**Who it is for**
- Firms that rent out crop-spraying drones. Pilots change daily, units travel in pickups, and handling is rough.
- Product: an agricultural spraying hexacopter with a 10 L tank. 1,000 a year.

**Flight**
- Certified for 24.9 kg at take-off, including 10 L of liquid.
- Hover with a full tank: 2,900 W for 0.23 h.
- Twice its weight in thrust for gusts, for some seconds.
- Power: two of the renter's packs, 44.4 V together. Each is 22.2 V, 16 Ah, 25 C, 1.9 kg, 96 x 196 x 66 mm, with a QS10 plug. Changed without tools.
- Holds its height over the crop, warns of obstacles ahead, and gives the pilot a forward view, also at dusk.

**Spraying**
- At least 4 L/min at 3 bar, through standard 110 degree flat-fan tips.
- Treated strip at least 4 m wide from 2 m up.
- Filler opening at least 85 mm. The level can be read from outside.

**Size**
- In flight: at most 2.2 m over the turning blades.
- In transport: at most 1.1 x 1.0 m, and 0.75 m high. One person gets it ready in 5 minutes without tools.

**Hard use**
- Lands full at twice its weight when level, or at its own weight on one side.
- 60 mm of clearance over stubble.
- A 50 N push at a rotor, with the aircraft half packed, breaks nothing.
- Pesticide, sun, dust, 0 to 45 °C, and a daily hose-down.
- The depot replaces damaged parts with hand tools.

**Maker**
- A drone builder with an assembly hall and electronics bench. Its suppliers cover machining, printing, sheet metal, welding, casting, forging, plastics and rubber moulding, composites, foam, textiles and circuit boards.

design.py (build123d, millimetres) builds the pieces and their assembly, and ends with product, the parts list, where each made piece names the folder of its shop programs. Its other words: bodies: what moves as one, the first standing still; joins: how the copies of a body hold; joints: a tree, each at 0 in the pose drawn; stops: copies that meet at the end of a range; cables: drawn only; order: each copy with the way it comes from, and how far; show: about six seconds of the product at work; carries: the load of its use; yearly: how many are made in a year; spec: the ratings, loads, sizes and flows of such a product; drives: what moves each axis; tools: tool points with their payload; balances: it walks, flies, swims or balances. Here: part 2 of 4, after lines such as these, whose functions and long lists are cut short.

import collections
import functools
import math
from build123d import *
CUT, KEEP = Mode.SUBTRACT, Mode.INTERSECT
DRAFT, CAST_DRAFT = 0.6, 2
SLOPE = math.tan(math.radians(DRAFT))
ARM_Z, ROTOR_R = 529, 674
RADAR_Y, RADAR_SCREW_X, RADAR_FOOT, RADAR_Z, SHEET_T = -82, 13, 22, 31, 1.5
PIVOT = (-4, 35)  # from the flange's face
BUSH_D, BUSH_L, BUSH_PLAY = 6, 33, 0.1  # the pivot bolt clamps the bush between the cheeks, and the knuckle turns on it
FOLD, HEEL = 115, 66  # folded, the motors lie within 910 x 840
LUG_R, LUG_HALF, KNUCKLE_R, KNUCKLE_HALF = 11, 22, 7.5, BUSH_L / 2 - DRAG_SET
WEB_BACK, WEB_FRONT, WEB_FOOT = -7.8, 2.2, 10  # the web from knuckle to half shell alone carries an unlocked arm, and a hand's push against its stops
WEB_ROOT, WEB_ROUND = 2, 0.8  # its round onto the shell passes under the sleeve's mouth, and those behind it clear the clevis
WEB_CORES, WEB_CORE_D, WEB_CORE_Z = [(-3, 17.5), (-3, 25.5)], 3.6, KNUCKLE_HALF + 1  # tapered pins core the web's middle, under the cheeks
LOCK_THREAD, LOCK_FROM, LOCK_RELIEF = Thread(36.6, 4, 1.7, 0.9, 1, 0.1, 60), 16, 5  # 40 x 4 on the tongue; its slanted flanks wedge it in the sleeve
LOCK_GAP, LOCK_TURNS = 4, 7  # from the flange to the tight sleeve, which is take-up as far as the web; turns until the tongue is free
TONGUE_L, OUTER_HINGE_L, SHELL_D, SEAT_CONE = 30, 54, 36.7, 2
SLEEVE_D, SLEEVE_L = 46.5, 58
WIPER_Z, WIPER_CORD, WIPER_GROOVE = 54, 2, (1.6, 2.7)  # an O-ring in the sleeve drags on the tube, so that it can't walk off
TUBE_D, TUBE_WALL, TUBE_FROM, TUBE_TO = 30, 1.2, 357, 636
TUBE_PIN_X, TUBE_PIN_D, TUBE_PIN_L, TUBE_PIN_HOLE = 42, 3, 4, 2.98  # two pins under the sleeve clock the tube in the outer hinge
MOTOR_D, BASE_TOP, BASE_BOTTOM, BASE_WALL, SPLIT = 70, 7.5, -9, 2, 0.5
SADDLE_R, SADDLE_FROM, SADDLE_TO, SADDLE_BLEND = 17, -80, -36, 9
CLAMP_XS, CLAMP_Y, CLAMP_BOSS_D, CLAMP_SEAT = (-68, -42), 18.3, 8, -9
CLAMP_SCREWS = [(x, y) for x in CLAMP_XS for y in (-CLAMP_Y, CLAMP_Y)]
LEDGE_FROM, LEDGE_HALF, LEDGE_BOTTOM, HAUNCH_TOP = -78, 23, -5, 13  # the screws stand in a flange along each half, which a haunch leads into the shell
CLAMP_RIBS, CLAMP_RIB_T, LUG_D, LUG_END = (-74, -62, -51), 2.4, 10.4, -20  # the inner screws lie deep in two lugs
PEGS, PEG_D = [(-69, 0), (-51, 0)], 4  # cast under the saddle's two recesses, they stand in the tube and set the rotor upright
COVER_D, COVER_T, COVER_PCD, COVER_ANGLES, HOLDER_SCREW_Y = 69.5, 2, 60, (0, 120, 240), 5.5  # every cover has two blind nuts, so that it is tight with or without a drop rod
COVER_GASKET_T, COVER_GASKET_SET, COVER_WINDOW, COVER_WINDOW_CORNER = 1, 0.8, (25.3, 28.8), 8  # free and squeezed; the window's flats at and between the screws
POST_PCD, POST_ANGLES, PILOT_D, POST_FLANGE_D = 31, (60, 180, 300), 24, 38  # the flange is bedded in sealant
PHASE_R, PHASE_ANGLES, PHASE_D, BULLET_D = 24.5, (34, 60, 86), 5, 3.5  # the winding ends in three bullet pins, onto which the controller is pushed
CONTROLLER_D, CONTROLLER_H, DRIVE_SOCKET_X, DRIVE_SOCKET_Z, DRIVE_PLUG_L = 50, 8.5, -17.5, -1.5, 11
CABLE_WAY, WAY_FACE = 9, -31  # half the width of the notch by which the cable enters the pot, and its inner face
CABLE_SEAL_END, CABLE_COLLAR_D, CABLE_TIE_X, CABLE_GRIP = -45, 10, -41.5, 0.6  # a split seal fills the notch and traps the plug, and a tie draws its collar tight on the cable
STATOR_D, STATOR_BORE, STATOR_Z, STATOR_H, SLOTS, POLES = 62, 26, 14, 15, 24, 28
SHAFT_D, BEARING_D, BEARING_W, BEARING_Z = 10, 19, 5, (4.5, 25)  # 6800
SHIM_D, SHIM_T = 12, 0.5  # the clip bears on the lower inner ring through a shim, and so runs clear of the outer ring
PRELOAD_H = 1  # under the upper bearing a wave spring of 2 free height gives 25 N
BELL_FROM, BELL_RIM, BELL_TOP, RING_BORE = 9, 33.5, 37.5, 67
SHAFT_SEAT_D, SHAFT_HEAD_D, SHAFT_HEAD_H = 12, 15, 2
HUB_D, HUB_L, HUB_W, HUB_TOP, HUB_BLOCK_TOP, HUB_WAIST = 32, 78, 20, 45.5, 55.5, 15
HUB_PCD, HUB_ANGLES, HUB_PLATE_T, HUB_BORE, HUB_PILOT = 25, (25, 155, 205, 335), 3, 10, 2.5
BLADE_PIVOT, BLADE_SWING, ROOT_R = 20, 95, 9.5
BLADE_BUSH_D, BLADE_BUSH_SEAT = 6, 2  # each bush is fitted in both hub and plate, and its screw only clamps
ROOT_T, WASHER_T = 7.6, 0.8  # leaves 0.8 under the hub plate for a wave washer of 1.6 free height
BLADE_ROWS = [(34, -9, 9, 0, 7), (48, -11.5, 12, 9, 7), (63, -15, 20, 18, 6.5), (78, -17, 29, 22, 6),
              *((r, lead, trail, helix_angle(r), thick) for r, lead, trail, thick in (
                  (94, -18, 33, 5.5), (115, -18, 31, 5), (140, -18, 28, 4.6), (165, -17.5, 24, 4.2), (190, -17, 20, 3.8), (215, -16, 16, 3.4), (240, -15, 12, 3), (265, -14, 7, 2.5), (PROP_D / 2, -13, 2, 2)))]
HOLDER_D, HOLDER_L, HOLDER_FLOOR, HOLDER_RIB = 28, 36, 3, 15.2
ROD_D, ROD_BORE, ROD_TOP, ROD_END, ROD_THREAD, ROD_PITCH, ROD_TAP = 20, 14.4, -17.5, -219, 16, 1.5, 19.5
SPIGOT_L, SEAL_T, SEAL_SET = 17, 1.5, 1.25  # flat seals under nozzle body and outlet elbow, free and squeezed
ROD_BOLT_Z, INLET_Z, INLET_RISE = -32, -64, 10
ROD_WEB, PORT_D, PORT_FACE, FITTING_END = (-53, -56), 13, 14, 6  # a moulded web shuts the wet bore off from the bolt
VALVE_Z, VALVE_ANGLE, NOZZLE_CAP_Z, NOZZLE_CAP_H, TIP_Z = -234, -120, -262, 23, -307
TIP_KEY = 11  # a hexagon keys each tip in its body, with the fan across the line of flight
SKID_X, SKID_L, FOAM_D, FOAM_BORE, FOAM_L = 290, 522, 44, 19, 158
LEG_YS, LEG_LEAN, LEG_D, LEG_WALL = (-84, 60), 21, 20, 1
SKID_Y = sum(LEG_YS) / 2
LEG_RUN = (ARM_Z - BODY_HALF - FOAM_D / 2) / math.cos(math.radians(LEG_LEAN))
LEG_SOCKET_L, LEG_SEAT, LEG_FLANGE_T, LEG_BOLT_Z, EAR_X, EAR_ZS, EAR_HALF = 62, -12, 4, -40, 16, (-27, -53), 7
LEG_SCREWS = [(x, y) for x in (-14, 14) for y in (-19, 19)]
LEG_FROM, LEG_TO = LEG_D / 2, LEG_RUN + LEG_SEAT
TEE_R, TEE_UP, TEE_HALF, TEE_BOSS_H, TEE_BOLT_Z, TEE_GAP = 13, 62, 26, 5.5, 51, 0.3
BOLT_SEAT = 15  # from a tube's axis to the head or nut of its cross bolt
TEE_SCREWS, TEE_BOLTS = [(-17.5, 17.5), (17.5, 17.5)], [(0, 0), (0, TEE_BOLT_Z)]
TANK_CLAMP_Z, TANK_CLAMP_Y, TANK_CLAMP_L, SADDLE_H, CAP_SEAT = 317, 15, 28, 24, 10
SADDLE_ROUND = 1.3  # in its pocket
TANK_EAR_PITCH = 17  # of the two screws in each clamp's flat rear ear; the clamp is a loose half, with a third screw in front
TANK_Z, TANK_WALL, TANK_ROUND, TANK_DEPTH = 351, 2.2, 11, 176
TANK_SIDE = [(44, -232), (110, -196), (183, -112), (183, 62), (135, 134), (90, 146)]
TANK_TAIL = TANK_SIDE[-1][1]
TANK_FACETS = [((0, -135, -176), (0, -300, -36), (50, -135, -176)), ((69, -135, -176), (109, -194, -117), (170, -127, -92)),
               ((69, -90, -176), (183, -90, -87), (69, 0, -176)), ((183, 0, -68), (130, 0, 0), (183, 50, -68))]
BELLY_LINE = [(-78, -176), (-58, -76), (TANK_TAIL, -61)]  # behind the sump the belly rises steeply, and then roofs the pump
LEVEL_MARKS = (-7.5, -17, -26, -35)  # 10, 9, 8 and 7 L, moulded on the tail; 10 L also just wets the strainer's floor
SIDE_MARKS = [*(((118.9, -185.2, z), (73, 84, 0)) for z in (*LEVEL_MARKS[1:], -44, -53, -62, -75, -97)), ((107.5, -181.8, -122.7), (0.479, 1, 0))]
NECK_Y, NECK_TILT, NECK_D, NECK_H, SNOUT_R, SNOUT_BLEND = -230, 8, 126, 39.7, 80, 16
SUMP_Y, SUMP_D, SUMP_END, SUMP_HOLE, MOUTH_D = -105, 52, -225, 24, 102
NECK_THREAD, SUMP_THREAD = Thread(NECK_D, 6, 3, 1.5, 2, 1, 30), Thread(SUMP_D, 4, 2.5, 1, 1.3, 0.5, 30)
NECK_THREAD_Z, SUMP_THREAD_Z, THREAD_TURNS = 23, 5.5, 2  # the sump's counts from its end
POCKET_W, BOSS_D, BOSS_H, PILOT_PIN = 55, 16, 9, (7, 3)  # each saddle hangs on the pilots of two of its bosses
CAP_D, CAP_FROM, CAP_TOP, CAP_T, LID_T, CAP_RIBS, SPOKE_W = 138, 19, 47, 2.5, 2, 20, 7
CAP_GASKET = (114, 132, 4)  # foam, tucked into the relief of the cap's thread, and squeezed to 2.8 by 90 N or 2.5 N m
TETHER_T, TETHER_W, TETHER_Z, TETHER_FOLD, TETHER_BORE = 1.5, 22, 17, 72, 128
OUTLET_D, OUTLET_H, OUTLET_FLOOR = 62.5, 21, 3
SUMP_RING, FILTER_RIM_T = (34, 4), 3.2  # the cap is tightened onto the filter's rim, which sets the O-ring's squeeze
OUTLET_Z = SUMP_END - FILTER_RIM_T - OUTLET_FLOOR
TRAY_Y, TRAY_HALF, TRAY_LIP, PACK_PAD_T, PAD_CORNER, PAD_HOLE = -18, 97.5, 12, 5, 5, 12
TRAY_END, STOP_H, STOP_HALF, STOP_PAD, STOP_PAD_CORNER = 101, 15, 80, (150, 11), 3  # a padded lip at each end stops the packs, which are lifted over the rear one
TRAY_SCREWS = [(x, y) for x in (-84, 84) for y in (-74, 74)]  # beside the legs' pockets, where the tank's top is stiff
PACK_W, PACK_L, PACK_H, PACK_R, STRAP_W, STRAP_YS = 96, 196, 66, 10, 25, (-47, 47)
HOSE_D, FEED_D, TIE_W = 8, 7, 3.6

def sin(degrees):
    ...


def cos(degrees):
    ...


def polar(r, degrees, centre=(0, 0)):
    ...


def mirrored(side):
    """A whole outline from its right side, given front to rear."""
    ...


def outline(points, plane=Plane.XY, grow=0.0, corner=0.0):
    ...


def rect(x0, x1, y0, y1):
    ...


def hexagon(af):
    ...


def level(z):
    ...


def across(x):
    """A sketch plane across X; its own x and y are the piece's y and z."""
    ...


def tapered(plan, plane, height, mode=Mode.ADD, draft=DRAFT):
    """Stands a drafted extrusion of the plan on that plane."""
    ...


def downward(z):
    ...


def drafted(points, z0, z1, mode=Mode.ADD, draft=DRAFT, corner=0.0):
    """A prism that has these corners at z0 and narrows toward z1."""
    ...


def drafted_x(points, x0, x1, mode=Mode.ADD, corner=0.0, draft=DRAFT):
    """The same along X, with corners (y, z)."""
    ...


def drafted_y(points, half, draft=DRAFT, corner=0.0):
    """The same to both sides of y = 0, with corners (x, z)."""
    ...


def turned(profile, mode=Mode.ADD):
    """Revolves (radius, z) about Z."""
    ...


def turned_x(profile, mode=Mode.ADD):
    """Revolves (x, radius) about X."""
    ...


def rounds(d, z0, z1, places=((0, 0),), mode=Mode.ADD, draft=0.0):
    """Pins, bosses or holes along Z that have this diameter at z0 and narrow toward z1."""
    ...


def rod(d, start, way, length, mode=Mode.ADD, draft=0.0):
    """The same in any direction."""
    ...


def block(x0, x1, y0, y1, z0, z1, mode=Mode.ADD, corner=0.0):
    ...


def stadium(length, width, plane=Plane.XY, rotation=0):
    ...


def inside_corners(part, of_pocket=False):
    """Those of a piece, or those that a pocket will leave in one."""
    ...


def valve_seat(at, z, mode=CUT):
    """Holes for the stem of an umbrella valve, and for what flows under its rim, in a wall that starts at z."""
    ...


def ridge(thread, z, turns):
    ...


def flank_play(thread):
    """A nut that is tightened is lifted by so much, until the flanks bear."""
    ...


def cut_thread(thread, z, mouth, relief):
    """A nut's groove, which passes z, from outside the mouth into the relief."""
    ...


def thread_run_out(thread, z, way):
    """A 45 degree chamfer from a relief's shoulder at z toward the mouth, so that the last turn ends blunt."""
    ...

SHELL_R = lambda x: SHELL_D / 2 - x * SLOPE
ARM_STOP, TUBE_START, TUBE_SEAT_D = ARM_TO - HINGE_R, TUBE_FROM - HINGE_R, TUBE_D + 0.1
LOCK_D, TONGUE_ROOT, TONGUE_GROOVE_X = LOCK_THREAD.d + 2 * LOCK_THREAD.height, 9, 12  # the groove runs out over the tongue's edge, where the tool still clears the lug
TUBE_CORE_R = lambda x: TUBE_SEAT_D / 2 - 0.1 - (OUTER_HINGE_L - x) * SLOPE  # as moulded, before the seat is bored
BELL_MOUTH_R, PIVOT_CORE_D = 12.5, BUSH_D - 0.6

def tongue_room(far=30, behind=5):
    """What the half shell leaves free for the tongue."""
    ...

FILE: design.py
@functools.cache
def make_outer_hinge(machined=True):
    """A half shell that lies against the tongue, a ring with the sleeve's cone, and the knuckle with its heel, which ends the fold."""
    (px, py), end, sunk = PIVOT, OUTER_HINGE_L, WEB_FOOT - 2 * WEB_ROUND
    back, front = ((x, py - math.sqrt(KNUCKLE_R ** 2 - (x - px) ** 2)) for x in (WEB_BACK, WEB_FRONT))  # where the web's faces meet the knuckle
    with BuildPart() as cheeks:
        drafted_x(rect(0, 60, -KNUCKLE_HALF, KNUCKLE_HALF), 0, 10)
        drafted_x(rect(0, 60, -KNUCKLE_HALF, KNUCKLE_HALF), 0, -15)
    with BuildPart() as knuckle:
        with BuildSketch() as plan:
            with BuildLine():
                Polyline(back, (WEB_BACK, WEB_FOOT), (0, WEB_FOOT), (0, sunk), (WEB_FRONT, sunk), front)
                RadiusArc(front, polar(KNUCKLE_R, 25, PIVOT), -KNUCKLE_R)
                Polyline(polar(KNUCKLE_R, 25, PIVOT), polar(LUG_R, HEEL - 16, PIVOT), polar(LUG_R, HEEL, PIVOT), polar(KNUCKLE_R + 0.65, HEEL, PIVOT), polar(KNUCKLE_R, 92, PIVOT))
                RadiusArc(polar(KNUCKLE_R, 92, PIVOT), back, -KNUCKLE_R)
            make_face()
            fillet([plan.vertices().sort_by_distance((x, y, 0))[0] for x, y in (back, (0, WEB_FOOT))], WEB_ROUND)
        extrude(amount=KNUCKLE_HALF + 1, both=True)
        add(cheeks.part, mode=KEEP)
    with BuildPart() as hinge:
        turned_x([(0, 0), (end, 0), (end, SHELL_R(end) - SEAT_CONE), (end - SEAT_CONE, SHELL_R(end - SEAT_CONE)), (0, SHELL_R(0))])
        add(knuckle.part)
        fillet(inside_corners(hinge.part).filter_by_position(Axis.X, WEB_FRONT - 0.1, WEB_FRONT + 0.1), WEB_ROOT)
        rod(2 * TUBE_CORE_R(TUBE_START), (TUBE_START, 0, 0), (-1, 0, 0), 4, draft=2)  # the tube's shoulder
        add(tongue_room(), mode=CUT)
        with BuildSketch():  # a bell mouth keeps the cable off the tube's edge on the inside of the fold
            with BuildLine():
                lip = (WEB_BACK - 1, BELL_MOUTH_R + 4)
                RadiusArc(lip, (0, BELL_MOUTH_R), -12)
                seat = [(x, TUBE_SEAT_D / 2 if machined else TUBE_CORE_R(x)) for x in (TUBE_START, end)]
                Polyline((0, BELL_MOUTH_R), (TUBE_START, BELL_MOUTH_R + 1), *seat, (end, 0), (lip[0], 0), lip)
            make_face()
        revolve(axis=Axis.X, mode=CUT)
        rounds(WEB_CORE_D, WEB_CORE_Z, -WEB_CORE_Z, WEB_CORES, CUT, DRAFT)
        rounds(BUSH_D + BUSH_PLAY if machined else PIVOT_CORE_D, -30, 30, [PIVOT], CUT)
        if machined:
            rounds(TUBE_PIN_HOLE, -30, 30, [(TUBE_PIN_X, 0)], CUT)
    return hinge.part


SLEEVE_MOUTH_D, SLEEVE_BORE_D, SLEEVE_TAIL_D = LOCK_D + 0.8, LOCK_THREAD.d + 2 * LOCK_THREAD.play, TUBE_D + 0.4
SLEEVE_THREAD_Z, SLEEVE_RELIEF = LOCK_FROM - LOCK_GAP, (TONGUE_L - LOCK_GAP + 2, TONGUE_L - LOCK_GAP + 2 + LOCK_RELIEF)
SLEEVE_GROOVE_Z = TONGUE_GROOVE_X + LOCK_THREAD.pitch / 2 - LOCK_GAP + flank_play(LOCK_THREAD)
SLEEVE_CONE = lambda radius: OUTER_HINGE_L - LOCK_GAP + SHELL_R(OUTER_HINGE_L) - SEAT_CONE - radius


@functools.cache
def make_lock_sleeve(machined=True):
    """A union nut: it screws onto the tongue, and its cone centres the outer hinge and draws it onto the tongue's end and the flange."""
    r, bore, mouth, tail, start = SLEEVE_D / 2, SLEEVE_BORE_D / 2, SLEEVE_MOUTH_D / 2, SLEEVE_TAIL_D / 2, SLEEVE_THREAD_Z
    cone = lambda radius: (radius, SLEEVE_CONE(radius))
    seat = [(bore, start + 1), cone(bore)] if machined else [(bore - 0.1, start + 1.1), cone(bore - 0.1 - (SLEEVE_CONE(bore) - start) * SLOPE)]
    with BuildPart() as sleeve:
        turned([(mouth + start * SLOPE, 0), (mouth, start - 1), *seat, cone(tail), (tail + 0.1, SLEEVE_L), (r - 4, SLEEVE_L), (r - 0.6, SLEEVE_L - 9), (r, 0.8), (r - 0.8, 0)])
        with PolarLocations(r + 1.9, 12):
            rounds(7, SLEEVE_L, 6, mode=CUT, draft=1)
        if machined:
            depth, width = WIPER_GROOVE
            rounds(TUBE_D + 2 * depth, WIPER_Z - width / 2, WIPER_Z + width / 2, mode=CUT)
            cut_thread(LOCK_THREAD, SLEEVE_GROOVE_Z, start, SLEEVE_RELIEF)
    return sleeve.part


def make_outer_arm():
    with BuildPart() as tube:
        rod(TUBE_D, (0, 0, 0), (1, 0, 0), TUBE_TO - TUBE_FROM)
        chamfer(tube.edges().filter_by(GeomType.CIRCLE), 0.4)
        rod(TUBE_D - 2 * TUBE_WALL, (0, 0, 0), (1, 0, 0), TUBE_TO - TUBE_FROM, CUT)
        rounds(TUBE_PIN_D, -TUBE_D, TUBE_D, [(TUBE_PIN_X - TUBE_START, 0)], CUT)
        rounds(PEG_D + 0.1, 0, TUBE_D, [(ROTOR_R + x - TUBE_FROM, y) for x, y in PEGS], CUT)
    return tube.part


# ---------------------------------------------------------------- drives; the origin is on the rotor's axis, level with the arm's

COVER_SCREWS = [polar(COVER_PCD / 2, a) for a in COVER_ANGLES]
POST_SCREWS = [polar(POST_PCD / 2, a) for a in POST_ANGLES]
PHASE_HOLES = [polar(PHASE_R, a) for a in PHASE_ANGLES]
HUB_SCREWS = [polar(HUB_PCD / 2, a) for a in HUB_ANGLES]
BLADE_PIVOTS = [(0, BLADE_PIVOT), (0, -BLADE_PIVOT)]
HOLDER_SCREWS = [(0, HOLDER_SCREW_Y), (0, -HOLDER_SCREW_Y)]
TUBE_STOP, BASE_ROOF, COVER_TAP, POT_FACE = TUBE_TO - ROTOR_R, BASE_TOP - 2.2, 9, SADDLE_TO + 0.3
POT_RIM, COVER_DRILL = BASE_BOTTOM + COVER_GASKET_SET, COVER_TAP + 2.5
COVER_WINDOW_PLAN = [polar(side * (COVER_WINDOW[1] - COVER_WINDOW[0] / 2) / cos(30), a + 90, polar(COVER_WINDOW[0], a)) for a in COVER_ANGLES for side in (-1, 1)]


def half_clamp(up):
    """Half a sleeve round the arm's end, above or below the split, with its haunches."""
    with BuildPart() as half:
        rod(2 * SADDLE_R, (SADDLE_FROM, 0, 0), (1, 0, 0), SADDLE_TO - SADDLE_FROM)
        extrude(outline(mirrored([(SADDLE_R + 0.5, 0), (SADDLE_R, up * BASE_TOP), (math.sqrt(SADDLE_R ** 2 - HAUNCH_TOP ** 2) - 0.1, up * HAUNCH_TOP)]), across(SADDLE_FROM)), amount=SADDLE_TO - SADDLE_FROM)
        drafted(rect(SADDLE_FROM, SADDLE_TO, -30, 30), up * SPLIT, up * 20, KEEP, CAST_DRAFT)
    return half.part


def tube_seat(up):
    with BuildPart() as seat:
        rod(TUBE_D, (SADDLE_FROM - 5, 0, 0), (1, 0, 0), 50)
        drafted(rect(SADDLE_FROM - 5, TUBE_STOP + 0.6, -30, 30), up * SPLIT, up * 20, KEEP, CAST_DRAFT)
    return seat.part


@functools.cache
def make_motor_base(drilled=True):
    with BuildSketch(level(SPLIT)) as plan:  # the flanges are blended into the pot
        Circle(MOTOR_D / 2)
        Polygon(*rect(LEDGE_FROM, 0, -LEDGE_HALF, LEDGE_HALF), align=None)
        fillet([v for v in plan.vertices() if -40 < v.X < 0], SADDLE_BLEND)
        fillet(plan.vertices().group_by(Axis.X)[0], 5)
    with BuildPart() as base:
        extrude(plan.sketch, amount=BASE_TOP - SPLIT, taper=CAST_DRAFT)
        rounds(MOTOR_D, SPLIT, POT_RIM, draft=CAST_DRAFT)
        drafted(rect(POT_FACE, -26, -CABLE_WAY - 3, CABLE_WAY + 3), SPLIT, POT_RIM, draft=1)  # meets the clamp's end
        for z in (SPLIT - 3, SPLIT + 3):  # a flat for the gate
            drafted(rect(MOTOR_D / 2 - 2, MOTOR_D / 2 + 0.1, -5, 5), SPLIT, z, draft=CAST_DRAFT)
        add(half_clamp(1))
        with BuildPart(mode=CUT):
            rounds(MOTOR_D - 2 * BASE_WALL - 0.6, POT_RIM, BASE_ROOF, draft=CAST_DRAFT)
            drafted(rect(WAY_FACE, MOTOR_D, -MOTOR_D, MOTOR_D), POT_RIM, BASE_ROOF, KEEP, 1)
            drafted(rect(TUBE_STOP - 3, -24, -CABLE_WAY, CABLE_WAY), POT_RIM, BASE_ROOF, draft=CAST_DRAFT)
            rounds(8, BASE_ROOF, POT_RIM, COVER_SCREWS, CUT, CAST_DRAFT)
        add(tube_seat(1), mode=CUT)
        rounds(PEG_D, TUBE_D / 2, TUBE_D / 2 - TUBE_WALL, PEGS, draft=CAST_DRAFT)
        rounds(PEG_D, TUBE_D / 2, SADDLE_R - 1, PEGS)
        for x, y in PEGS:
            tapered(stadium(10, 6, Plane((x, y, 0)), 90), downward(SADDLE_R), 1, CUT, 10)
        rounds(PILOT_D + 0.3, BASE_ROOF, BASE_TOP, mode=CUT, draft=2)
        rounds(3.5, BASE_ROOF, BASE_TOP, POST_SCREWS, CUT, 2)
        rounds(PHASE_D + 2.1, BASE_ROOF, BASE_TOP, PHASE_HOLES, CUT, 2)
        if drilled:
            rounds(3, SPLIT, HAUNCH_TOP, CLAMP_SCREWS, CUT)
            rounds(2.5, POT_RIM, POT_RIM + COVER_DRILL, COVER_SCREWS, CUT)  # blind, so that no water stands on the screws
            rounds(3, POT_RIM, POT_RIM + COVER_TAP, COVER_SCREWS, CUT)
    return base.part


def make_motor_clamp():
    bosses, lugs = CLAMP_SCREWS[:2], CLAMP_SCREWS[2:]
    with BuildPart() as gussets:
        for x in CLAMP_RIBS:
            drafted(rect(x - CLAMP_RIB_T / 2, x + CLAMP_RIB_T / 2, -30, 30), LEDGE_BOTTOM + 1, -SADDLE_R, draft=CAST_DRAFT)
        extrude(outline(mirrored([(LEDGE_HALF - 0.5, 0), (LEDGE_HALF - 1, CLAMP_SEAT), (8, -14.9)]), across(SADDLE_FROM)), amount=SADDLE_TO - SADDLE_FROM, mode=KEEP)
    with BuildPart() as clamp:
        add([half_clamp(-1), *gussets.solids()])
        drafted(rect(LEDGE_FROM, CLAMP_XS[1], -LEDGE_HALF, LEDGE_HALF), -SPLIT, LEDGE_BOTTOM, draft=CAST_DRAFT, corner=3)
        rounds(CLAMP_BOSS_D + 0.6, -SPLIT, CLAMP_SEAT, bosses, draft=CAST_DRAFT)
        rounds(LUG_D, -SPLIT, LUG_END, lugs, draft=1.5)
        add(tube_seat(-1), mode=CUT)
        drafted(rect(TUBE_STOP - 3, -28, -CABLE_WAY, CABLE_WAY), -SPLIT, BASE_BOTTOM, CUT, 3)
        rounds(3.9, -SPLIT, CLAMP_SEAT, CLAMP_SCREWS, CUT, 1.5)
        rounds(6.7, LUG_END, CLAMP_SEAT, lugs, CUT, CAST_DRAFT)
    return clamp.part


def make_base_cover():
    with BuildPart() as cover:
        rounds(COVER_D, 0, COVER_T)
        block(POT_FACE, -26, -CABLE_WAY - 3, CABLE_WAY + 3, 0, COVER_T, corner=1)  # covers the cable's seal
        rounds(3.4, 0, COVER_T, COVER_SCREWS, CUT)
        rounds(4.2, 0, COVER_T, HOLDER_SCREWS, CUT)
    return cover.part


def make_cover_gasket():
    with BuildPart() as gasket:
        rounds(COVER_D, 0, COVER_GASKET_T)
        extrude(outline(COVER_WINDOW_PLAN, corner=COVER_WINDOW_CORNER), amount=COVER_GASKET_T, mode=CUT)
        rounds(3.2, 0, COVER_GASKET_T, COVER_SCREWS, CUT)
    return gasket.part


def make_cable_seal():
    """One of two like halves, split on the cable's axis. Its flange lies between the pot's wall and the plug, so that a pull on the cable ends in the casting."""
    high, back = (BASE_ROOF - POT_RIM) / 2 + 0.3, DRIVE_SOCKET_X - DRIVE_PLUG_L
    with BuildPart() as half:
        rod(CABLE_COLLAR_D, (CABLE_SEAL_END, 0, 0), (1, 0, 0), POT_FACE - CABLE_SEAL_END)
        rod(CABLE_COLLAR_D + 1.6, (CABLE_SEAL_END, 0, 0), (1, 0, 0), 1.2)
        block(POT_FACE, WAY_FACE + 0.3, -CABLE_WAY - 0.3, CABLE_WAY + 0.3, 0, high)
        block(WAY_FACE + 0.3, back, -CABLE_WAY - 2.5, CABLE_WAY + 2.5, 0, high)
        split(bisect_by=Plane.XY)
        rod(FEED_D - CABLE_GRIP, (CABLE_SEAL_END, 0, 0), (1, 0, 0), back - CABLE_SEAL_END, CUT)
    return half.part


def make_seal_tie():
    with BuildPart() as tie:
        rod(CABLE_COLLAR_D + 2, (-TIE_W / 2, 0, 0), (1, 0, 0), TIE_W)
        block(-TIE_W / 2 - 0.5, TIE_W / 2 + 0.5, -2.5, 2.5, CABLE_COLLAR_D / 2 + 0.3, CABLE_COLLAR_D / 2 + 4.5)
        rod(CABLE_COLLAR_D - 0.2, (-TIE_W / 2, 0, 0), (1, 0, 0), TIE_W, CUT)
    return tie.part


POST_TOP_Z, POST_FLANGE_TOP, POST_BORE = BEARING_Z[1] + BEARING_W, 12.5, 16.5
POST_D, POST_SHOULDER_D, BEARING_SEAT_D = STATOR_BORE - 0.04, 27.5, BEARING_D + 0.02  # the stator and the lower bearing are bonded; the upper one floats in its G6 seat

def make_stator_post():
    seat, low, high, c = BEARING_SEAT_D / 2, BEARING_Z[0], POST_TOP_Z, 0.3
    stator, shoulder = POST_D / 2, POST_SHOULDER_D / 2
    with BuildPart() as post:
        turned([(seat + c, low), (PILOT_D / 2 - c, low), (PILOT_D / 2, low + c), (PILOT_D / 2, BASE_TOP), (POST_FLANGE_D / 2, BASE_TOP), (POST_FLANGE_D / 2, POST_FLANGE_TOP),
                (shoulder, POST_FLANGE_TOP), (shoulder, STATOR_Z), (stator, STATOR_Z), (stator, high - 0.5), (stator - 0.5, high), (seat + c, high), (seat, high - c),
                (seat, BEARING_Z[1] - PRELOAD_H), (POST_BORE / 2, BEARING_Z[1] - PRELOAD_H), (POST_BORE / 2, low + BEARING_W), (seat, low + BEARING_W), (seat, low + c)])
        rounds(3, BASE_TOP, POST_FLANGE_TOP, POST_SCREWS, CUT)
    return post.part


CLIP_Z, CLIP_D, SHAFT_END, SHAFT_BORE, SHAFT_BORE_END = BEARING_Z[0] - SHIM_T - 1, 8, 1, 5.5, 35
SHAFT_RELIEF = (SHAFT_D - 0.2, BEARING_Z[0] + BEARING_W + 1, BEARING_Z[1] - 1)  # diameter, from, to
JOURNAL_D, SEAT_D, PILOT_HEAD_D = SHAFT_D + 0.005, SHAFT_SEAT_D + 0.04, SHAFT_HEAD_D - 0.04  # k5 in the bearings, pressed into the bell, sliding in the hub


def make_rotor_shaft():
    r, seat, head = JOURNAL_D / 2, SEAT_D / 2, PILOT_HEAD_D / 2
    top = BELL_TOP + SHAFT_HEAD_H
    with BuildPart() as shaft:
        turned([(0, SHAFT_END), (r - 0.4, SHAFT_END), (r, SHAFT_END + 0.4), (r, CLIP_Z - 0.05), (CLIP_D / 2, CLIP_Z - 0.05), (CLIP_D / 2, CLIP_Z + 1), (r, CLIP_Z + 1), (r, POST_TOP_Z),
                (seat - 0.3, POST_TOP_Z), (seat, POST_TOP_Z + 0.3), (seat, BELL_TOP), (head, BELL_TOP), (head, top - 0.4), (head - 0.4, top), (0, top)])
        turned(rect(SHAFT_RELIEF[0] / 2, seat, *SHAFT_RELIEF[1:]), CUT)
        turned([(0, SHAFT_END), (SHAFT_BORE / 2, SHAFT_END), (SHAFT_BORE / 2, SHAFT_BORE_END - 1), (0, SHAFT_BORE_END)], CUT)
    return shaft.part


BELL_UNDER, BELL_WEB, BELL_BOSS_D, BELL_RECESS_D, BELL_CHAMFER, SPIGOT_D = 31, 35.7, 31, 63, 1, RING_BORE - 0.04
FAN_SLOTS, FAN_SLOT_W, FAN_SLOT_FROM, VANE_Z = 10, 12, 16, 32.7  # the vanes between the slots draw air in under the skirt and through the winding, and throw it out at the rim


def make_rotor_bell():
    r, spigot, recess, bore, c = MOTOR_D / 2, SPIGOT_D / 2, BELL_RECESS_D / 2, SHAFT_SEAT_D / 2, BELL_CHAMFER
    with BuildPart() as bell:
        turned([(bore, BELL_UNDER), (BELL_BOSS_D / 2, BELL_UNDER), (BELL_BOSS_D / 2, VANE_Z), (recess, VANE_Z), (recess, BELL_UNDER), (spigot - 0.3, BELL_UNDER),
                (spigot, BELL_UNDER + 0.3), (spigot, BELL_RIM), (r, BELL_RIM), (r, BELL_TOP - c), (r - c, BELL_TOP), (bore + 0.4, BELL_TOP), (bore, BELL_TOP - 0.4)])
        with BuildSketch(level(BELL_UNDER)):
            with PolarLocations(r, FAN_SLOTS):
                SlotOverall(2 * (r - FAN_SLOT_FROM), FAN_SLOT_W)
        extrude(amount=BELL_WEB - BELL_UNDER, mode=CUT)
        rounds(3, BELL_UNDER, BELL_TOP, HUB_SCREWS, CUT)
    return bell.part


def make_stator():
    with BuildPart() as stator:
        rounds(37, STATOR_Z, STATOR_Z + STATOR_H)
        with PolarLocations(0, SLOTS):
            with Locations((24, 0, STATOR_Z + STATOR_H / 2)):
                Box(13, 2.6, STATOR_H)
                with Locations((6.2, 0, 0)):
                    Box(1.4, 6.4, STATOR_H)
        rounds(STATOR_BORE, STATOR_Z, STATOR_Z + STATOR_H, mode=CUT)
    return stator.part


def make_winding():
    with BuildPart() as coil:
        extrude(stadium(STATOR_H + 5.4, 5, across(20), 90), amount=9)
    with BuildPart() as winding:
        add([coil.part.rotate(Axis.Z, 360 * k / SLOTS).translate((0, 0, STATOR_Z + STATOR_H / 2)) for k in range(SLOTS)])
        turned([(22.5, STATOR_Z - 3.2), (25.5, STATOR_Z - 3.2), (25.5, STATOR_Z - 1.5), (22.5, STATOR_Z - 1.5)])
        add(make_stator(), mode=CUT)
    return winding.part


def make_magnet_ring():
    with BuildPart() as ring:
        turned([(RING_BORE / 2, BELL_FROM), (MOTOR_D / 2, BELL_FROM), (MOTOR_D / 2, BELL_RIM), (RING_BORE / 2, BELL_RIM)])
        with Locations((0, 0, STATOR_Z + STATOR_H / 2)):
            with PolarLocations(STATOR_D / 2 + 1.7, POLES):
                Box(2.4, 5.8, STATOR_H)
    return ring.part


XT60 = [(-3, -7), (3, -7), (3, 5), (1, 7), (-1, 7), (-3, 5)]  # the plug's keyed nose
DRIVE_SOCKET = Plane((DRIVE_SOCKET_X, 0, DRIVE_SOCKET_Z), x_dir=(0, 0, 1), z_dir=(1, 0, 0))


def make_motor_controller():
    top = BASE_BOTTOM + CONTROLLER_H
    with BuildPart() as controller:
        rounds(CONTROLLER_D, BASE_BOTTOM, top)
        rounds(8, BASE_BOTTOM, top, PHASE_HOLES)
        block(DRIVE_SOCKET_X, DRIVE_SOCKET_X + 9, -8.5, 8.5, BASE_BOTTOM, DRIVE_SOCKET_Z + 4.2, corner=1)
        extrude(stadium(2 * HOLDER_SCREW_Y + 8, 8, level(BASE_BOTTOM), 90), amount=CONTROLLER_H, mode=CUT)  # clears the cover's nuts
        block(-CONTROLLER_D, DRIVE_SOCKET_X, -8.5, 8.5, DRIVE_SOCKET_Z - 4.5, top, CUT)  # the plug lies in this notch
        rounds(BULLET_D - 0.02, top, BASE_BOTTOM + 1, PHASE_HOLES, CUT)
        extrude(outline(XT60, DRIVE_SOCKET), amount=8, mode=CUT)
    return controller.part


def make_phase_grommet():
    """Sleeves a pin from the winding, with which its joint is varnished, through the base to the controller, on which its foot is pressed."""
    bore, r, foot = PHASE_D / 2 - 0.1, PHASE_D / 2 + 1, BASE_BOTTOM + CONTROLLER_H - 0.3
    with BuildPart() as sleeve:
        turned([(bore, foot), (r + 0.3, foot), (r, foot + 1), (r, BASE_ROOF - 1.5), (r + 0.8, BASE_ROOF), (r, BASE_ROOF), (r, BASE_TOP), (r + 1.5, BASE_TOP), (r + 1.5, BASE_TOP + 1),
                (r, BASE_TOP + 1.5), (r, STATOR_Z - 3.2), (bore, STATOR_Z - 3.2)])
    return sleeve.part


def make_phase_pin():
    r, tip, shoulder = BULLET_D / 2, BASE_BOTTOM + 1.5, BASE_BOTTOM + CONTROLLER_H + 0.5
    with BuildPart() as pin:
        turned([(0, tip), (r - 0.7, tip), (r, tip + 1), (r, shoulder), (PHASE_D / 2, shoulder + 1), (PHASE_D / 2, STATOR_Z - 3.2), (0, STATOR_Z - 3.2)])
        block(-0.3, 0.3, -r, r, tip, shoulder - 0.5, CUT)  # slit, so that it springs in its socket
    return pin.part


def make_drive_plug():  # straight, so that it passes the sleeve nuts, the bolts and the bulkhead
    with BuildPart() as plug:
        extrude(outline(XT60, grow=0.02), amount=7.8)
        block(-4, 4, -8, 8, -DRIVE_PLUG_L, 0, corner=1.5)
    return plug.part


def hub_plan(waist=None):
    with BuildSketch() as plan:
        SlotOverall(HUB_L, HUB_W, rotation=90)
        if waist:
            with Locations((waist / 2 + 20, 0), (-waist / 2 - 20, 0)):
                Circle(20, mode=CUT)
        else:
            Circle(HUB_D / 2)
            fillet([v for v in plan.vertices() if abs(abs(v.X) - HUB_W / 2) < 0.01 and abs(v.Y) < HUB_D / 2], 7)
    return plan.sketch


HUB_BLOCK_HALF = BLADE_PIVOT - (ROOT_R + HUB_WAIST / 2 * sin(BLADE_SWING - 90)) / cos(BLADE_SWING - 90)  # its corners stop the blades


def make_propeller_hub():
    """Stands on z = 0."""
    with BuildPart() as hub:
        extrude(hub_plan(), amount=HUB_TOP - BELL_TOP)
        block(-HUB_WAIST / 2, HUB_WAIST / 2, -HUB_BLOCK_HALF, HUB_BLOCK_HALF, 1, HUB_BLOCK_TOP - BELL_TOP)
        rounds(SHAFT_HEAD_D, 0, HUB_PILOT, mode=CUT)
        rounds(HUB_BORE, 0, HUB_BLOCK_TOP, mode=CUT)
        rounds(3.4, 0, HUB_TOP - BELL_TOP, HUB_SCREWS, CUT)
        rounds(4, 0, HUB_TOP - BELL_TOP, BLADE_PIVOTS, CUT)
        rounds(BLADE_BUSH_D, HUB_TOP - BELL_TOP - BLADE_BUSH_SEAT, HUB_TOP - BELL_TOP, BLADE_PIVOTS, CUT)
    return hub.part


def make_hub_plate(reamed=True):
    with BuildPart() as plate:
        extrude(hub_plan(HUB_WAIST + 1), amount=HUB_PLATE_T)
        if reamed:
            rounds(BLADE_BUSH_D, 0, HUB_PLATE_T, BLADE_PIVOTS, CUT)
    return plate.part


@functools.cache
def make_blade_ccw():
    """Its pivot is the origin; it reaches along +y and leads toward -x."""
    half = ROOT_T / 2
    foil = [(0, 0), (0.06, 0.38), (0.3, 0.62), (0.65, 0.45), (0.97, 0.1), (1, 0), (0.96, -0.07), (0.65, -0.2), (0.3, -0.38), (0.06, -0.3)]
    with BuildPart() as blade:
        for r, lead, trail, pitch, thick in BLADE_ROWS:
            chord = (trail - lead) / cos(pitch)
            edge = Vector(lead, r - BLADE_PIVOT, -0.5 - lead * sin(pitch) * 0.8 + r / 150)
            with BuildSketch(Plane(edge, x_dir=(cos(pitch), 0, -sin(pitch)), z_dir=(0, -1, 0))):
                with BuildLine():
                    Spline(*((u * chord, v * thick * 0.85) for u, v in foil[:6]))
                    Spline(*((u * chord, v * thick * 0.85) for u, v in (*foil[5:], foil[0])))
                make_face()
        loft()
        rounds(2 * ROOT_R, -half, half)
        block(-ROOT_R, ROOT_R, 0, 21, -half, half)
        rounds(BLADE_BUSH_D + 0.1, -half, half, mode=CUT)
    return blade.part


def make_blade_cw():  # three rotors turn each way, or the aircraft could not hold its heading
    with BuildPart() as blade:
        add(make_blade_ccw().mirror(Plane.YZ))
    return blade.part


# ---------------------------------------------------------------- drop rods and nozzles

HOLDER_TOP = BASE_BOTTOM - COVER_T
INLET_WAY = (-cos(INLET_RISE), 0, sin(INLET_RISE))
PORT_CORE, PORT_CORE_D, PORT_CORE_L = (-PORT_FACE - 1, 0, INLET_Z + 1.8), 5.5, 8  # as moulded, before the port is drilled


def make_rod_holder(drilled=True):
    end = HOLDER_TOP - HOLDER_L
    with BuildPart() as holder:
        rounds(HOLDER_D, HOLDER_TOP, end, draft=DRAFT)
        rounds(4, HOLDER_TOP, end, [(HOLDER_D / 2 - 0.6, 0)], draft=DRAFT)
        drafted(rect(-2.9, 2.9, -HOLDER_RIB, HOLDER_RIB), HOLDER_TOP, end + 5)
        rounds(ROD_D + 0.3 + 2 * (ROD_TOP - end) * SLOPE, end, ROD_TOP, mode=CUT, draft=DRAFT)
        rounds(ROD_D - 1.4, ROD_TOP, HOLDER_TOP - HOLDER_FLOOR, mode=CUT, draft=2)
        rounds(3.4, HOLDER_TOP, ROD_TOP, HOLDER_SCREWS, CUT)
        if drilled:
            rod(3.2, (0, -20, ROD_BOLT_Z), (0, 1, 0), 40, CUT)
    return holder.part


def make_drop_rod(machined=True):
    with BuildPart() as tube:
        rounds(ROD_D, ROD_TOP, ROD_END)
        chamfer(tube.edges().sort_by(Axis.Z)[-1], 0.5)
        rod(PORT_D, (0, 0, INLET_Z), INLET_WAY, PORT_FACE)
        rounds(ROD_BORE + 0.6, ROD_TOP, ROD_WEB[0], mode=CUT, draft=DRAFT)
        rounds(ROD_BORE, ROD_END, ROD_WEB[1], mode=CUT, draft=DRAFT)
        rod(PORT_CORE_D, PORT_CORE, (1, 0, 0), PORT_CORE_L, CUT, 1)
        if machined:
            rounds(ROD_THREAD, ROD_END, ROD_END + ROD_TAP, mode=CUT)
            rod(3.2, (0, -20, ROD_BOLT_Z), (0, 1, 0), 40, CUT)
            rod(8, (0, 0, INLET_Z), INLET_WAY, PORT_FACE, CUT)
    return tube.part


def make_inlet_fitting():
    face = PORT_FACE + 0.5
    with BuildPart() as fitting:
        turned([(2.5, FITTING_END), (4, FITTING_END), (4, face), (6.5, face), (6.5, 27), (5.8, 28), (5.8, 30), (7, 31), (7, 38), (5.5, 38), (5.5, 40), (6.5, 40), (6.5, 42), (4, 42), (4, 28), (2.5, 27)])
        extrude(outline(hexagon(14), level(face)), amount=7)
        rounds(5, FITTING_END, 27, mode=CUT)
    return fitting.part


def make_nozzle_body():
    """The anti-drip valve lies along +x."""
    top, shoulder, seat = ROD_END + SPIGOT_L, ROD_END - SEAL_SET, NOZZLE_CAP_Z - 12
    with BuildPart() as body:
        turned([(0, top), (ROD_THREAD / 2, top), (ROD_THREAD / 2, shoulder), (11, shoulder), (11, seat), (0, seat)])
        rod(24, (-14, 0, VALVE_Z), (1, 0, 0), 50)
        rod(21, (-14, 0, VALVE_Z), (-1, 0, 0), 1.5, draft=20)
        rounds(7, top, seat, mode=CUT)
        rod(7, (0, 0, VALVE_Z), (1, 0, 0), 36, CUT)
        extrude(outline(hexagon(TIP_KEY + 0.2), level(seat)), amount=4, mode=CUT)
    return body.part


def make_valve_cap():
    with BuildPart() as cap:
        turned([(12, 25), (17.5, 25), (17.5, 28), (15.5, 28), (15.5, 41), (8, 43), (7.5, 53), (0, 53), (0, 36), (12, 36)])
        with PolarLocations(15, 8):
            rounds(4.5, 28, 40)
        with PolarLocations(7, 6):
            rounds(3.5, 42, 52.5)
    return cap.part


def make_nozzle_cap():
    end = -NOZZLE_CAP_H
    with BuildPart() as cap:
        turned([(11, 0), (15, 0), (15, -8), (13.5, -10), (12.5, end), (5.2, end), (5.2, -16.5), (11, -16.5)])
        for side in (1, -1):
            block(*sorted((side * 12, side * 21)), -1.5, 1.5, end + 4, -5)
    return cap.part


def make_nozzle_tip():
    end = TIP_Z - NOZZLE_CAP_Z
    with BuildPart() as tip:
        turned([(3, -14), (9, -14), (9, -16.5), (5, -16.5), (5, end + 1), (4, end), (0.8, end), (0.8, end + 4), (3, end + 7)])
        extrude(outline(hexagon(TIP_KEY), level(-14)), amount=5.5)
        rounds(6, -14, -8.5, mode=CUT)
        extrude(outline([(-1.5, end), (1.5, end), (0, end + 2.5)], across(0)), amount=6, both=True, mode=CUT)  # the slit that fans the jet
    return tip.part


def washer(bore, outside, thickness):
    with BuildPart() as ring:
        rounds(outside, 0, thickness)
        rounds(bore, 0, thickness, mode=CUT)
    return ring.part


# ---------------------------------------------------------------- landing gear

LEG_FLANGE = Plane((0, 0, 0), x_dir=(cos(LEG_LEAN), 0, -sin(LEG_LEAN)), z_dir=(sin(LEG_LEAN), 0, cos(LEG_LEAN)))
LEG_SOCKET_D, LEG_CORE_D, SLIT, DRILL_POINT = 27, 19.2, 2.2, 0.3


@functools.cache
def make_leg_socket(drilled=True):
    """The origin is where the leg's axis meets the body's underside."""
    slant = lambda x, z: (x * cos(LEG_LEAN) + z * sin(LEG_LEAN), z * cos(LEG_LEAN) - x * sin(LEG_LEAN))
    with BuildPart() as ends:
        drafted_y(rect(-30, 30, -LEG_SOCKET_L, 20), 15)
    with BuildPart() as flange:
        drafted_y([slant(x, z) for x, z in rect(-20, 20, -LEG_FLANGE_T - 0.2, 5)], 25)
        extrude(outline(rect(-20.1, 20.1, -25.1, 25.1), LEG_FLANGE, corner=6.5), amount=10, both=True, mode=KEEP)  # its corners clear the channels' lids
    with BuildPart() as socket:
        rounds(LEG_SOCKET_D, 10, -LEG_SOCKET_L - 1)
        add(ends.part, mode=KEEP)
        add(flange.part)
        for z in EAR_ZS:
            drafted_y(rect(8, EAR_X + 5.5, z - 5.5, z + 5.5), EAR_HALF, 1, 4)
        for y in (1, -1):
            rod(9, (0, 0, LEG_BOLT_Z), (0, y, 0), BOLT_SEAT, draft=1)
        split(bisect_by=LEG_FLANGE, keep=Keep.BOTTOM)
        rounds(LEG_CORE_D, -LEG_SOCKET_L, 10, mode=CUT, draft=DRAFT)
        drafted(rect(5, 30, -SLIT / 2, SLIT / 2), -LEG_SOCKET_L, EAR_ZS[0] + 8, CUT)  # the slit
        for z in EAR_ZS:
            rod(3.4, (EAR_X, -20, z), (0, 1, 0), 40, CUT)
        if drilled:
            turned([(0, -LEG_SOCKET_L), (LEG_D / 2, -LEG_SOCKET_L), (LEG_D / 2, LEG_SEAT), (0, LEG_SEAT + LEG_D * DRILL_POINT)], CUT)
            rod(3.2, (0, -20, LEG_BOLT_Z), (0, 1, 0), 40, CUT)
            with Locations(LEG_FLANGE):
                rounds(4.5, 0, -LEG_FLANGE_T - 0.5, LEG_SCREWS, CUT)
    return socket.part


def make_leg():
    with BuildPart() as leg:
        rounds(LEG_D, LEG_FROM, LEG_TO)
        rounds(LEG_D - 2 * LEG_WALL, LEG_FROM, LEG_TO, mode=CUT)
        rod(3.2, (0, -20, LEG_RUN + LEG_BOLT_Z), (0, 1, 0), 40, CUT)
        rod(3.2, (-20, 0, TEE_BOLT_Z), (1, 0, 0), 40, CUT)
    return leg.part


def make_skid():
    with BuildPart() as skid:
        rounds(LEG_D, -SKID_L / 2, SKID_L / 2)
        rounds(LEG_D - 2 * LEG_WALL, -SKID_L / 2, SKID_L / 2, mode=CUT)
        for y in LEG_YS:
            rod(3.2, (-20, 0, y - SKID_Y), (1, 0, 0), 40, CUT)
    return skid.part


def make_skid_sleeve():
    with BuildPart() as sleeve:
        rounds(FOAM_D, 0, FOAM_L)
        rounds(FOAM_BORE, 0, FOAM_L, mode=CUT)
    return sleeve.part


def make_skid_plug():
    r = LEG_D / 2 - LEG_WALL + 0.15
    with BuildPart() as plug:
        turned([(0, 3), (13.5, 3), (15, 2), (15, 0), (r, 0), (r, -14), (r - 1, -16), (r - 2.8, -16), (r - 3, 0), (0, 0)])
    return plug.part


def make_tee_clamp():
    """One of two like halves: the skid lies along x, the leg along y."""
    with BuildPart() as tee:
        rod(2 * TEE_R, (-TEE_HALF, 0, 0), (1, 0, 0), 2 * TEE_HALF)
        rod(2 * TEE_R, (0, 0, 0), (0, 1, 0), TEE_UP)
        drafted([(-TEE_HALF + 1, 10), (TEE_HALF - 1, 10), (TEE_HALF - 3, 21), (10, 42), (-10, 42), (3 - TEE_HALF, 21)], TEE_GAP, 3)
        for x, y in TEE_SCREWS:
            drafted(rect(*sorted((x / 4, x * 1.25)), y / 4, y * 1.25), TEE_GAP, TEE_BOSS_H, draft=1, corner=4)
        rounds(9, 5, BOLT_SEAT, TEE_BOLTS, draft=1)
        drafted(rect(-TEE_HALF, TEE_HALF, -20, TEE_UP), TEE_GAP, 20, KEEP, 1)
        rod(LEG_D, (-TEE_HALF, 0, 0), (1, 0, 0), 2 * TEE_HALF, CUT)
        rod(LEG_D, (0, 0, 0), (0, 1, 0), TEE_UP, CUT)
        rounds(3.4, 0, 20, [*TEE_SCREWS, *TEE_BOLTS], CUT)
    return tee.part


TANK_CLAMP_SCREWS = [(-TANK_CLAMP_Y, 0), (TANK_CLAMP_Y, -TANK_EAR_PITCH / 2), (TANK_CLAMP_Y, TANK_EAR_PITCH / 2)]
SADDLE_PILOTS, EAR_POCKET = TANK_CLAMP_SCREWS[:2], rect(TANK_CLAMP_Y - 2.5, TANK_CLAMP_Y + 3.5, -3.5, 3.5)


def make_tank_saddle():
    """The leg lies along y; z points to the tank."""
    wide, long = TANK_CLAMP_Y + 6, TANK_CLAMP_L / 2
    with BuildPart() as saddle:
        drafted(rect(-wide, wide, -long, long), SPLIT, SADDLE_H, corner=3)
        with BuildPart(mode=CUT):
            drafted(rect(2.7 - wide, wide - 2.7, 2.7 - long, long - 2.7), SADDLE_H, SPLIT + 2.5)
            rod(LEG_D + 5, (0, -20, 0), (0, 1, 0), 40, CUT)
            rounds(10.8, SPLIT, SADDLE_H, TANK_CLAMP_SCREWS, CUT, DRAFT)
            drafted(rect(-wide, 0, -1.2, 1.2), SPLIT, SADDLE_H, CUT)
        fillet(inside_corners(saddle.part), SADDLE_ROUND)
        rod(LEG_D, (0, -20, 0), (0, 1, 0), 40, CUT)
        rounds(4.8, SADDLE_H, 0, TANK_CLAMP_SCREWS, CUT, DRAFT)
        rounds(PILOT_PIN[0], SADDLE_H, SADDLE_H - PILOT_PIN[1] - 0.5, [(x, -y) for x, y in SADDLE_PILOTS], CUT, DRAFT)
    return saddle.part


def make_tank_clamp():
    wide, long = TANK_CLAMP_Y + 6, TANK_CLAMP_L / 2
    with BuildPart() as clamp:
        rod(LEG_D + 7, (0, -long, 0), (0, 1, 0), TANK_CLAMP_L)
        block(-wide - 1, wide + 1, -long, long, 0, 3.5)
        block(0, wide + 1, -long, long, 0, CAP_SEAT)
        rounds(10, SPLIT, CAP_SEAT, TANK_CLAMP_SCREWS[:1], draft=1)
        drafted(rect(-wide, wide, -long, long), SPLIT, 20, KEEP, 1, 3)
        rod(LEG_D, (0, -20, 0), (0, 1, 0), 40, CUT)
        drafted(EAR_POCKET, SPLIT, CAP_SEAT - 3, CUT, 1, 1)
        rounds(4.7, 0, CAP_SEAT, TANK_CLAMP_SCREWS, CUT, DRAFT)
    return clamp.part


def leg_place(side, y):
    return Location((side * SKID_X, y, FOAM_D / 2), (0, 0, 90 - 90 * side)) * Rot(0, -LEG_LEAN, 0)


# ---------------------------------------------------------------- tank, battery and pump

NECK = Location((0, NECK_Y, 0), (NECK_TILT, 0, 0))


def facet(points, inset, side=1):
    """The plane through three points of the tank, moved inward; its normal points out."""
    a, b, c = (Vector(side * x, y, z) for x, y, z in points)
    normal = (b - a).cross(c - a).normalized()
    normal *= math.copysign(1, normal.dot(a - Vector(0, -50, -60)))
    return Plane(a - normal * inset, z_dir=normal)


@functools.cache
def tank_core():
    """The tank less its rounding on every side."""
    floor, half = -SADDLE_H - BOSS_H - TANK_ROUND, POCKET_W / 2 + TANK_ROUND
    with BuildPart() as pocket:
        extrude(outline([(floor, -half), (floor + 100, -half - 9), (floor + 100, half + 9), (floor, half)], level(150), corner=TANK_ROUND + 5), amount=250)
    with BuildSketch(level(-TANK_ROUND)) as plan:
        add(outline(mirrored(TANK_SIDE), grow=-TANK_ROUND))
        with Locations((0, NECK_Y)):
            Circle(SNOUT_R - TANK_ROUND)
        fillet([v for v in plan.vertices() if abs(math.dist((v.X, v.Y), (0, NECK_Y)) - SNOUT_R + TANK_ROUND) < 0.01 and v.Y > NECK_Y + 1], SNOUT_BLEND + TANK_ROUND)
    (y0, z0), knee, (y1, z1) = BELLY_LINE
    reach = lambda y, z: (2 * y - knee[0], 2 * z - knee[1])
    with BuildSketch(across(0)) as bay:
        add(outline([reach(y0, z0), knee, reach(y1, z1), (reach(y1, z1)[0], reach(y0, z0)[1])], grow=TANK_ROUND, corner=TANK_ROUND + 25))
    with BuildPart() as core:
        extrude(plan.sketch, amount=2 * TANK_ROUND - TANK_DEPTH)
        for points in TANK_FACETS:
            for side in (1, -1) if points[0][0] else (1,):
                split(bisect_by=facet(points, TANK_ROUND, side), keep=Keep.BOTTOM)
        extrude(bay.sketch, amount=200, both=True, mode=CUT)
        add([pocket.part.moved(Pos(0, 0, -TANK_Z) * leg_place(side, y)) for side in (1, -1) for y in LEG_YS], mode=CUT)
    return core.part


@functools.cache
def tank_skin(inset=0.0):
    """The tank as a solid; with an inset, the room in it."""
    with BuildPart() as belly:
        add(tank_core())
        offset(amount=TANK_ROUND - inset, kind=Kind.ARC)
    with BuildPart() as neck:
        rounds(NECK_D - 2 * inset, -16, NECK_H - inset)
        if inset:  # the melt fills the corner under the rim
            fillet(neck.edges().sort_by(Axis.Z)[-1], 2)
    with BuildPart() as sump:
        r, root = SUMP_D / 2 - inset, inset * 0.3 - TANK_DEPTH - 7
        for z, flare in ((root, 0), (root + 20, 8)):  # flares forward and sideways into the belly
            with BuildSketch(level(z)):
                with Locations((0, -0.85 * flare)):
                    Circle(r + flare)
        loft()
        rounds(2 * r, SUMP_END + inset, root)
        fillet(sump.edges().filter_by(GeomType.CIRCLE).sort_by(Axis.Z)[0], 3.5 - inset)
    with BuildPart() as skin:
        add([belly.part, NECK * neck.part, sump.part.translate((0, SUMP_Y, 0))])
        rounds(NECK_D + 10 - 0.83 * inset, -inset, 7 - inset, [(0, NECK_Y)], draft=45)
        if not inset:
            for z in LEVEL_MARKS:
                rod(2, (-11, TANK_TAIL - 0.4, z), (1, 0, 0), 22)
            for at, way in SIDE_MARKS:
                rod(2, at, way, 22)
            add([NECK * ridge(NECK_THREAD, NECK_THREAD_Z, THREAD_TURNS), Pos(0, SUMP_Y, SUMP_END) * ridge(SUMP_THREAD, SUMP_THREAD_Z, THREAD_TURNS)])
    return skin.part


def make_tank():
    with BuildPart() as tank:
        add(tank_skin())
        add(tank_skin(TANK_WALL), mode=CUT)
        with Locations(NECK):
            rounds(MOUTH_D, NECK_H, NECK_H - 5, mode=CUT)
        rounds(SUMP_HOLE, SUMP_END, SUMP_END + 5, [(0, SUMP_Y)], CUT)
    return tank.part


def make_tank_boss(pilot=False):
    with BuildPart() as boss:
        turned([(0, 0), (BOSS_D / 2, 0), (BOSS_D / 2, 2), (6.5, 3), (6.5, BOSS_H), (0, BOSS_H)])
        if pilot:
            rounds(PILOT_PIN[0] - 0.1, BOSS_H, BOSS_H + PILOT_PIN[1], draft=2)
        rounds(4, 1, 2 * BOSS_H, mode=CUT)
    return boss.part


LID_Z, VENT = CAP_TOP - CAP_T - LID_T, (0, 30)
RING_RELIEF, RING_GROOVE_Z = (LID_Z - 4.5, LID_Z), NECK_THREAD_Z + flank_play(NECK_THREAD)


def make_cap_ring(threaded=True):
    """The screw ring of the filler cap; the lid shows through its three windows."""
    r, bore, under, lead_in = CAP_D / 2, NECK_D / 2 + NECK_THREAD.play, CAP_TOP - CAP_T, NECK_THREAD.height + 0.1
    with BuildPart() as ring:
        turned([(bore + 0.2, CAP_FROM + lead_in), (bore + lead_in, CAP_FROM), (r, CAP_FROM), (r - 0.3, CAP_TOP - 1.5), (r - 1.8, CAP_TOP), (0, CAP_TOP), (0, under), (bore - 0.1, under)])
        with BuildSketch(level(under)) as windows:
            Circle(r - 7)
            with PolarLocations(r / 2, 3, 30):
                Rectangle(r, SPOKE_W, mode=CUT)
            fillet(windows.vertices(), 7)
        extrude(amount=CAP_T, mode=CUT)
        rounds(7.2, under, CAP_TOP, mode=CUT)
        with PolarLocations(r, CAP_RIBS):
            rounds(3.4, CAP_FROM, CAP_TOP - 1.5, draft=DRAFT)
        if threaded:
            cut_thread(NECK_THREAD, RING_GROOVE_Z, CAP_FROM, RING_RELIEF)
            thread_run_out(NECK_THREAD, RING_RELIEF[0], -1)
    return ring.part


def make_cap_lid():
    with BuildPart() as lid:
        rounds(NECK_D, LID_Z, LID_Z + LID_T, draft=1)
        rounds(7, LID_Z + LID_T, CAP_TOP, draft=1)
        rounds(7, LID_Z, LID_Z - 6, draft=1)
        rounds(2.3, CAP_TOP, LID_Z - 4.5, mode=CUT)
        valve_seat(VENT, LID_Z)  # air comes in under the umbrella as the pump draws
    return lid.part


def make_vent_valve():
    with BuildPart() as valve:
        turned([(0, LID_T + 0.8), (2.2, LID_T + 0.8), (2.2, LID_T), (1.5, LID_T), (1.5, 0), (5, 0), (5, -0.6), (0, -1.5)])
    return valve.part


def make_cap_gasket():
    bore, outside, thickness = CAP_GASKET
    with BuildPart() as gasket:
        rounds(outside, 0, thickness)
        rounds(bore, 0, thickness, mode=CUT)
    return gasket.part


def make_filler_strainer():
    r, rim, floor = MOUTH_D / 2 - 0.3, CAP_GASKET[0] / 2 - 0.5, LEVEL_MARKS[0] - 0.6
    with BuildPart() as strainer:
        turned([(r - 1, LID_Z - 0.2), (rim, LID_Z - 0.2), (rim, NECK_H), (r, NECK_H), (r - 10, floor), (0, floor), (0, floor + 0.6), (r - 10.5, floor + 0.6)])
        with PolarLocations(r - 22, 8):
            rounds(14, floor - 1, floor + 1, mode=CUT)
    return strainer.part


TETHER_R = (CAP_TOP - TETHER_Z - TETHER_T) / 2
TETHER_LUGS, TETHER_LUG_L = [(-19, -14.5), (14.5, 19)], 18


def make_cap_tether():
    """A ring round the neck, and a strap that is turned back to the middle of the cap."""
    half = TETHER_W / 2
    with BuildPart() as tether:
        rounds(CAP_D + 2, TETHER_Z, TETHER_Z + TETHER_T)
        block(-half, half, -TETHER_FOLD, 0, TETHER_Z, TETHER_Z + TETHER_T)
        for x0, x1 in TETHER_LUGS:
            block(x0, x1, -TETHER_FOLD - TETHER_LUG_L, 0, TETHER_Z, TETHER_Z + TETHER_T)
        rounds(TETHER_BORE, TETHER_Z, TETHER_Z + TETHER_T, mode=CUT)
        with BuildSketch(across(0)):
            with Locations((-TETHER_FOLD, CAP_TOP - TETHER_R)):
                Circle(TETHER_R + TETHER_T)
                Circle(TETHER_R, mode=CUT)
                Rectangle(40, 40, align=(Align.MIN, Align.CENTER), mode=CUT)
        extrude(amount=half, both=True)
        block(-half, half, -TETHER_FOLD, 0, CAP_TOP, CAP_TOP + TETHER_T)
        rounds(TETHER_W, CAP_TOP, CAP_TOP + TETHER_T)
        rounds(3.2, CAP_TOP, CAP_TOP + TETHER_T, mode=CUT)
    return tether.part


OUTLET_BOSS, OUTLET_RELIEF, OUTLET_GROOVE_Z = 9, (OUTLET_FLOOR + 1, OUTLET_FLOOR + 5.5), SUMP_END - OUTLET_Z + SUMP_THREAD_Z - flank_play(SUMP_THREAD)

def make_outlet_cap(threaded=True):
    r, bore, lead_in = OUTLET_D / 2, SUMP_D / 2 + SUMP_THREAD.play, SUMP_THREAD.height + 0.1
    with BuildPart() as cap:
        turned([(0, -OUTLET_BOSS), (9, -OUTLET_BOSS), (9.3, 0), (r - 1.2, 0), (r - 0.2, 1), (r + 0.1, OUTLET_H), (bore + lead_in, OUTLET_H), (bore + 0.1, OUTLET_H - lead_in),
                (bore - 0.1, OUTLET_FLOOR), (0, OUTLET_FLOOR)])
        rounds(12 if threaded else 10, OUTLET_FLOOR, -OUTLET_BOSS, mode=CUT, draft=0 if threaded else 1)
        if threaded:
            cut_thread(SUMP_THREAD, OUTLET_GROOVE_Z, OUTLET_H, OUTLET_RELIEF)
            thread_run_out(SUMP_THREAD, OUTLET_RELIEF[1], 1)
    return cap.part


def make_outlet_filter():
    rim = SUMP_RING[0] / 2 - 0.1
    with BuildPart() as screen:
        turned([(9, 0), (rim, 0), (rim, FILTER_RIM_T), (10.5, FILTER_RIM_T), (8, 30), (0, 30), (0, 29.2), (7.2, 29.2)])
        for z in (12, 22):
            rod(6, (-15, 0, z), (1, 0, 0), 30, CUT)
            rod(6, (0, -15, z), (0, 1, 0), 30, CUT)
    return screen.part


def make_outlet_elbow():
    with BuildPart() as elbow:
        rounds(12, 13, 0)
        extrude(outline(hexagon(19)), amount=-7)
        rounds(17, -7, -24)
        with Locations((0, 0, -24)):
            Sphere(9)
        rod(19, (0, 0, -24), (0, 1, 0), 30)
        rod(21, (0, 30, -24), (0, 1, 0), 3)
        rounds(8, 13, -28, mode=CUT)
        rod(8, (0, 0, -24), (0, 1, 0), 33, CUT)
        rod(12, (0, 15, -24), (0, 1, 0), 18, CUT)
    return elbow.part


def make_hose_tee():
    with BuildPart() as tee:
        for way in ((1, 0, 0), (-1, 0, 0), (0, -1, 0)):
            rod(14, (0, 0, 0), way, 19)
            rod(15.5, Vector(way) * 19, way, 3)
        for way in ((1, 0, 0), (-1, 0, 0), (0, -1, 0)):
            rod(6, (0, 0, 0), way, 22, CUT)
            rod(8, Vector(way) * 9, way, 13, CUT)
    return tee.part


TRAY_WINDOWS, WINDOW_CORNER = [(x - 29, x + 29, -70, 70) for x in (-43, 43)], 10
TRAY_NOTCHES = [(x - 10, x + 10, y - STRAP_W / 2 - 2, y + STRAP_W / 2 + 2) for x in (-TRAY_HALF - 7, TRAY_HALF + 7) for y in STRAP_YS]


TRAY_L = 2 * (TRAY_END - 2 * SHEET_T)  # of the side lips


def make_battery_tray():
    t = SHEET_T
    with BuildPart() as tray:
        for plane, half, lip, length in ((Plane.XZ, TRAY_HALF, TRAY_LIP, TRAY_L), (Plane.YZ, TRAY_END, STOP_H, 2 * STOP_HALF)):
            with BuildSketch(plane) as section:
                Polygon(*mirrored([(half + t, 0), (half + t, lip), (half, lip), (half, t)]), align=None)
                fillet([v for v in section.vertices() if abs(v.Y) < 0.01], 2 * t)
                fillet([v for v in section.vertices() if abs(v.Y - t) < 0.01], t)
            extrude(amount=length / 2, both=True)
        for notch in TRAY_NOTCHES:
            block(*notch, 0, TRAY_LIP, CUT)
        for window in TRAY_WINDOWS:
            block(*window, 0, t, CUT, WINDOW_CORNER)
        rounds(4.5, 0, t, TRAY_SCREWS, CUT)
    return tray.part
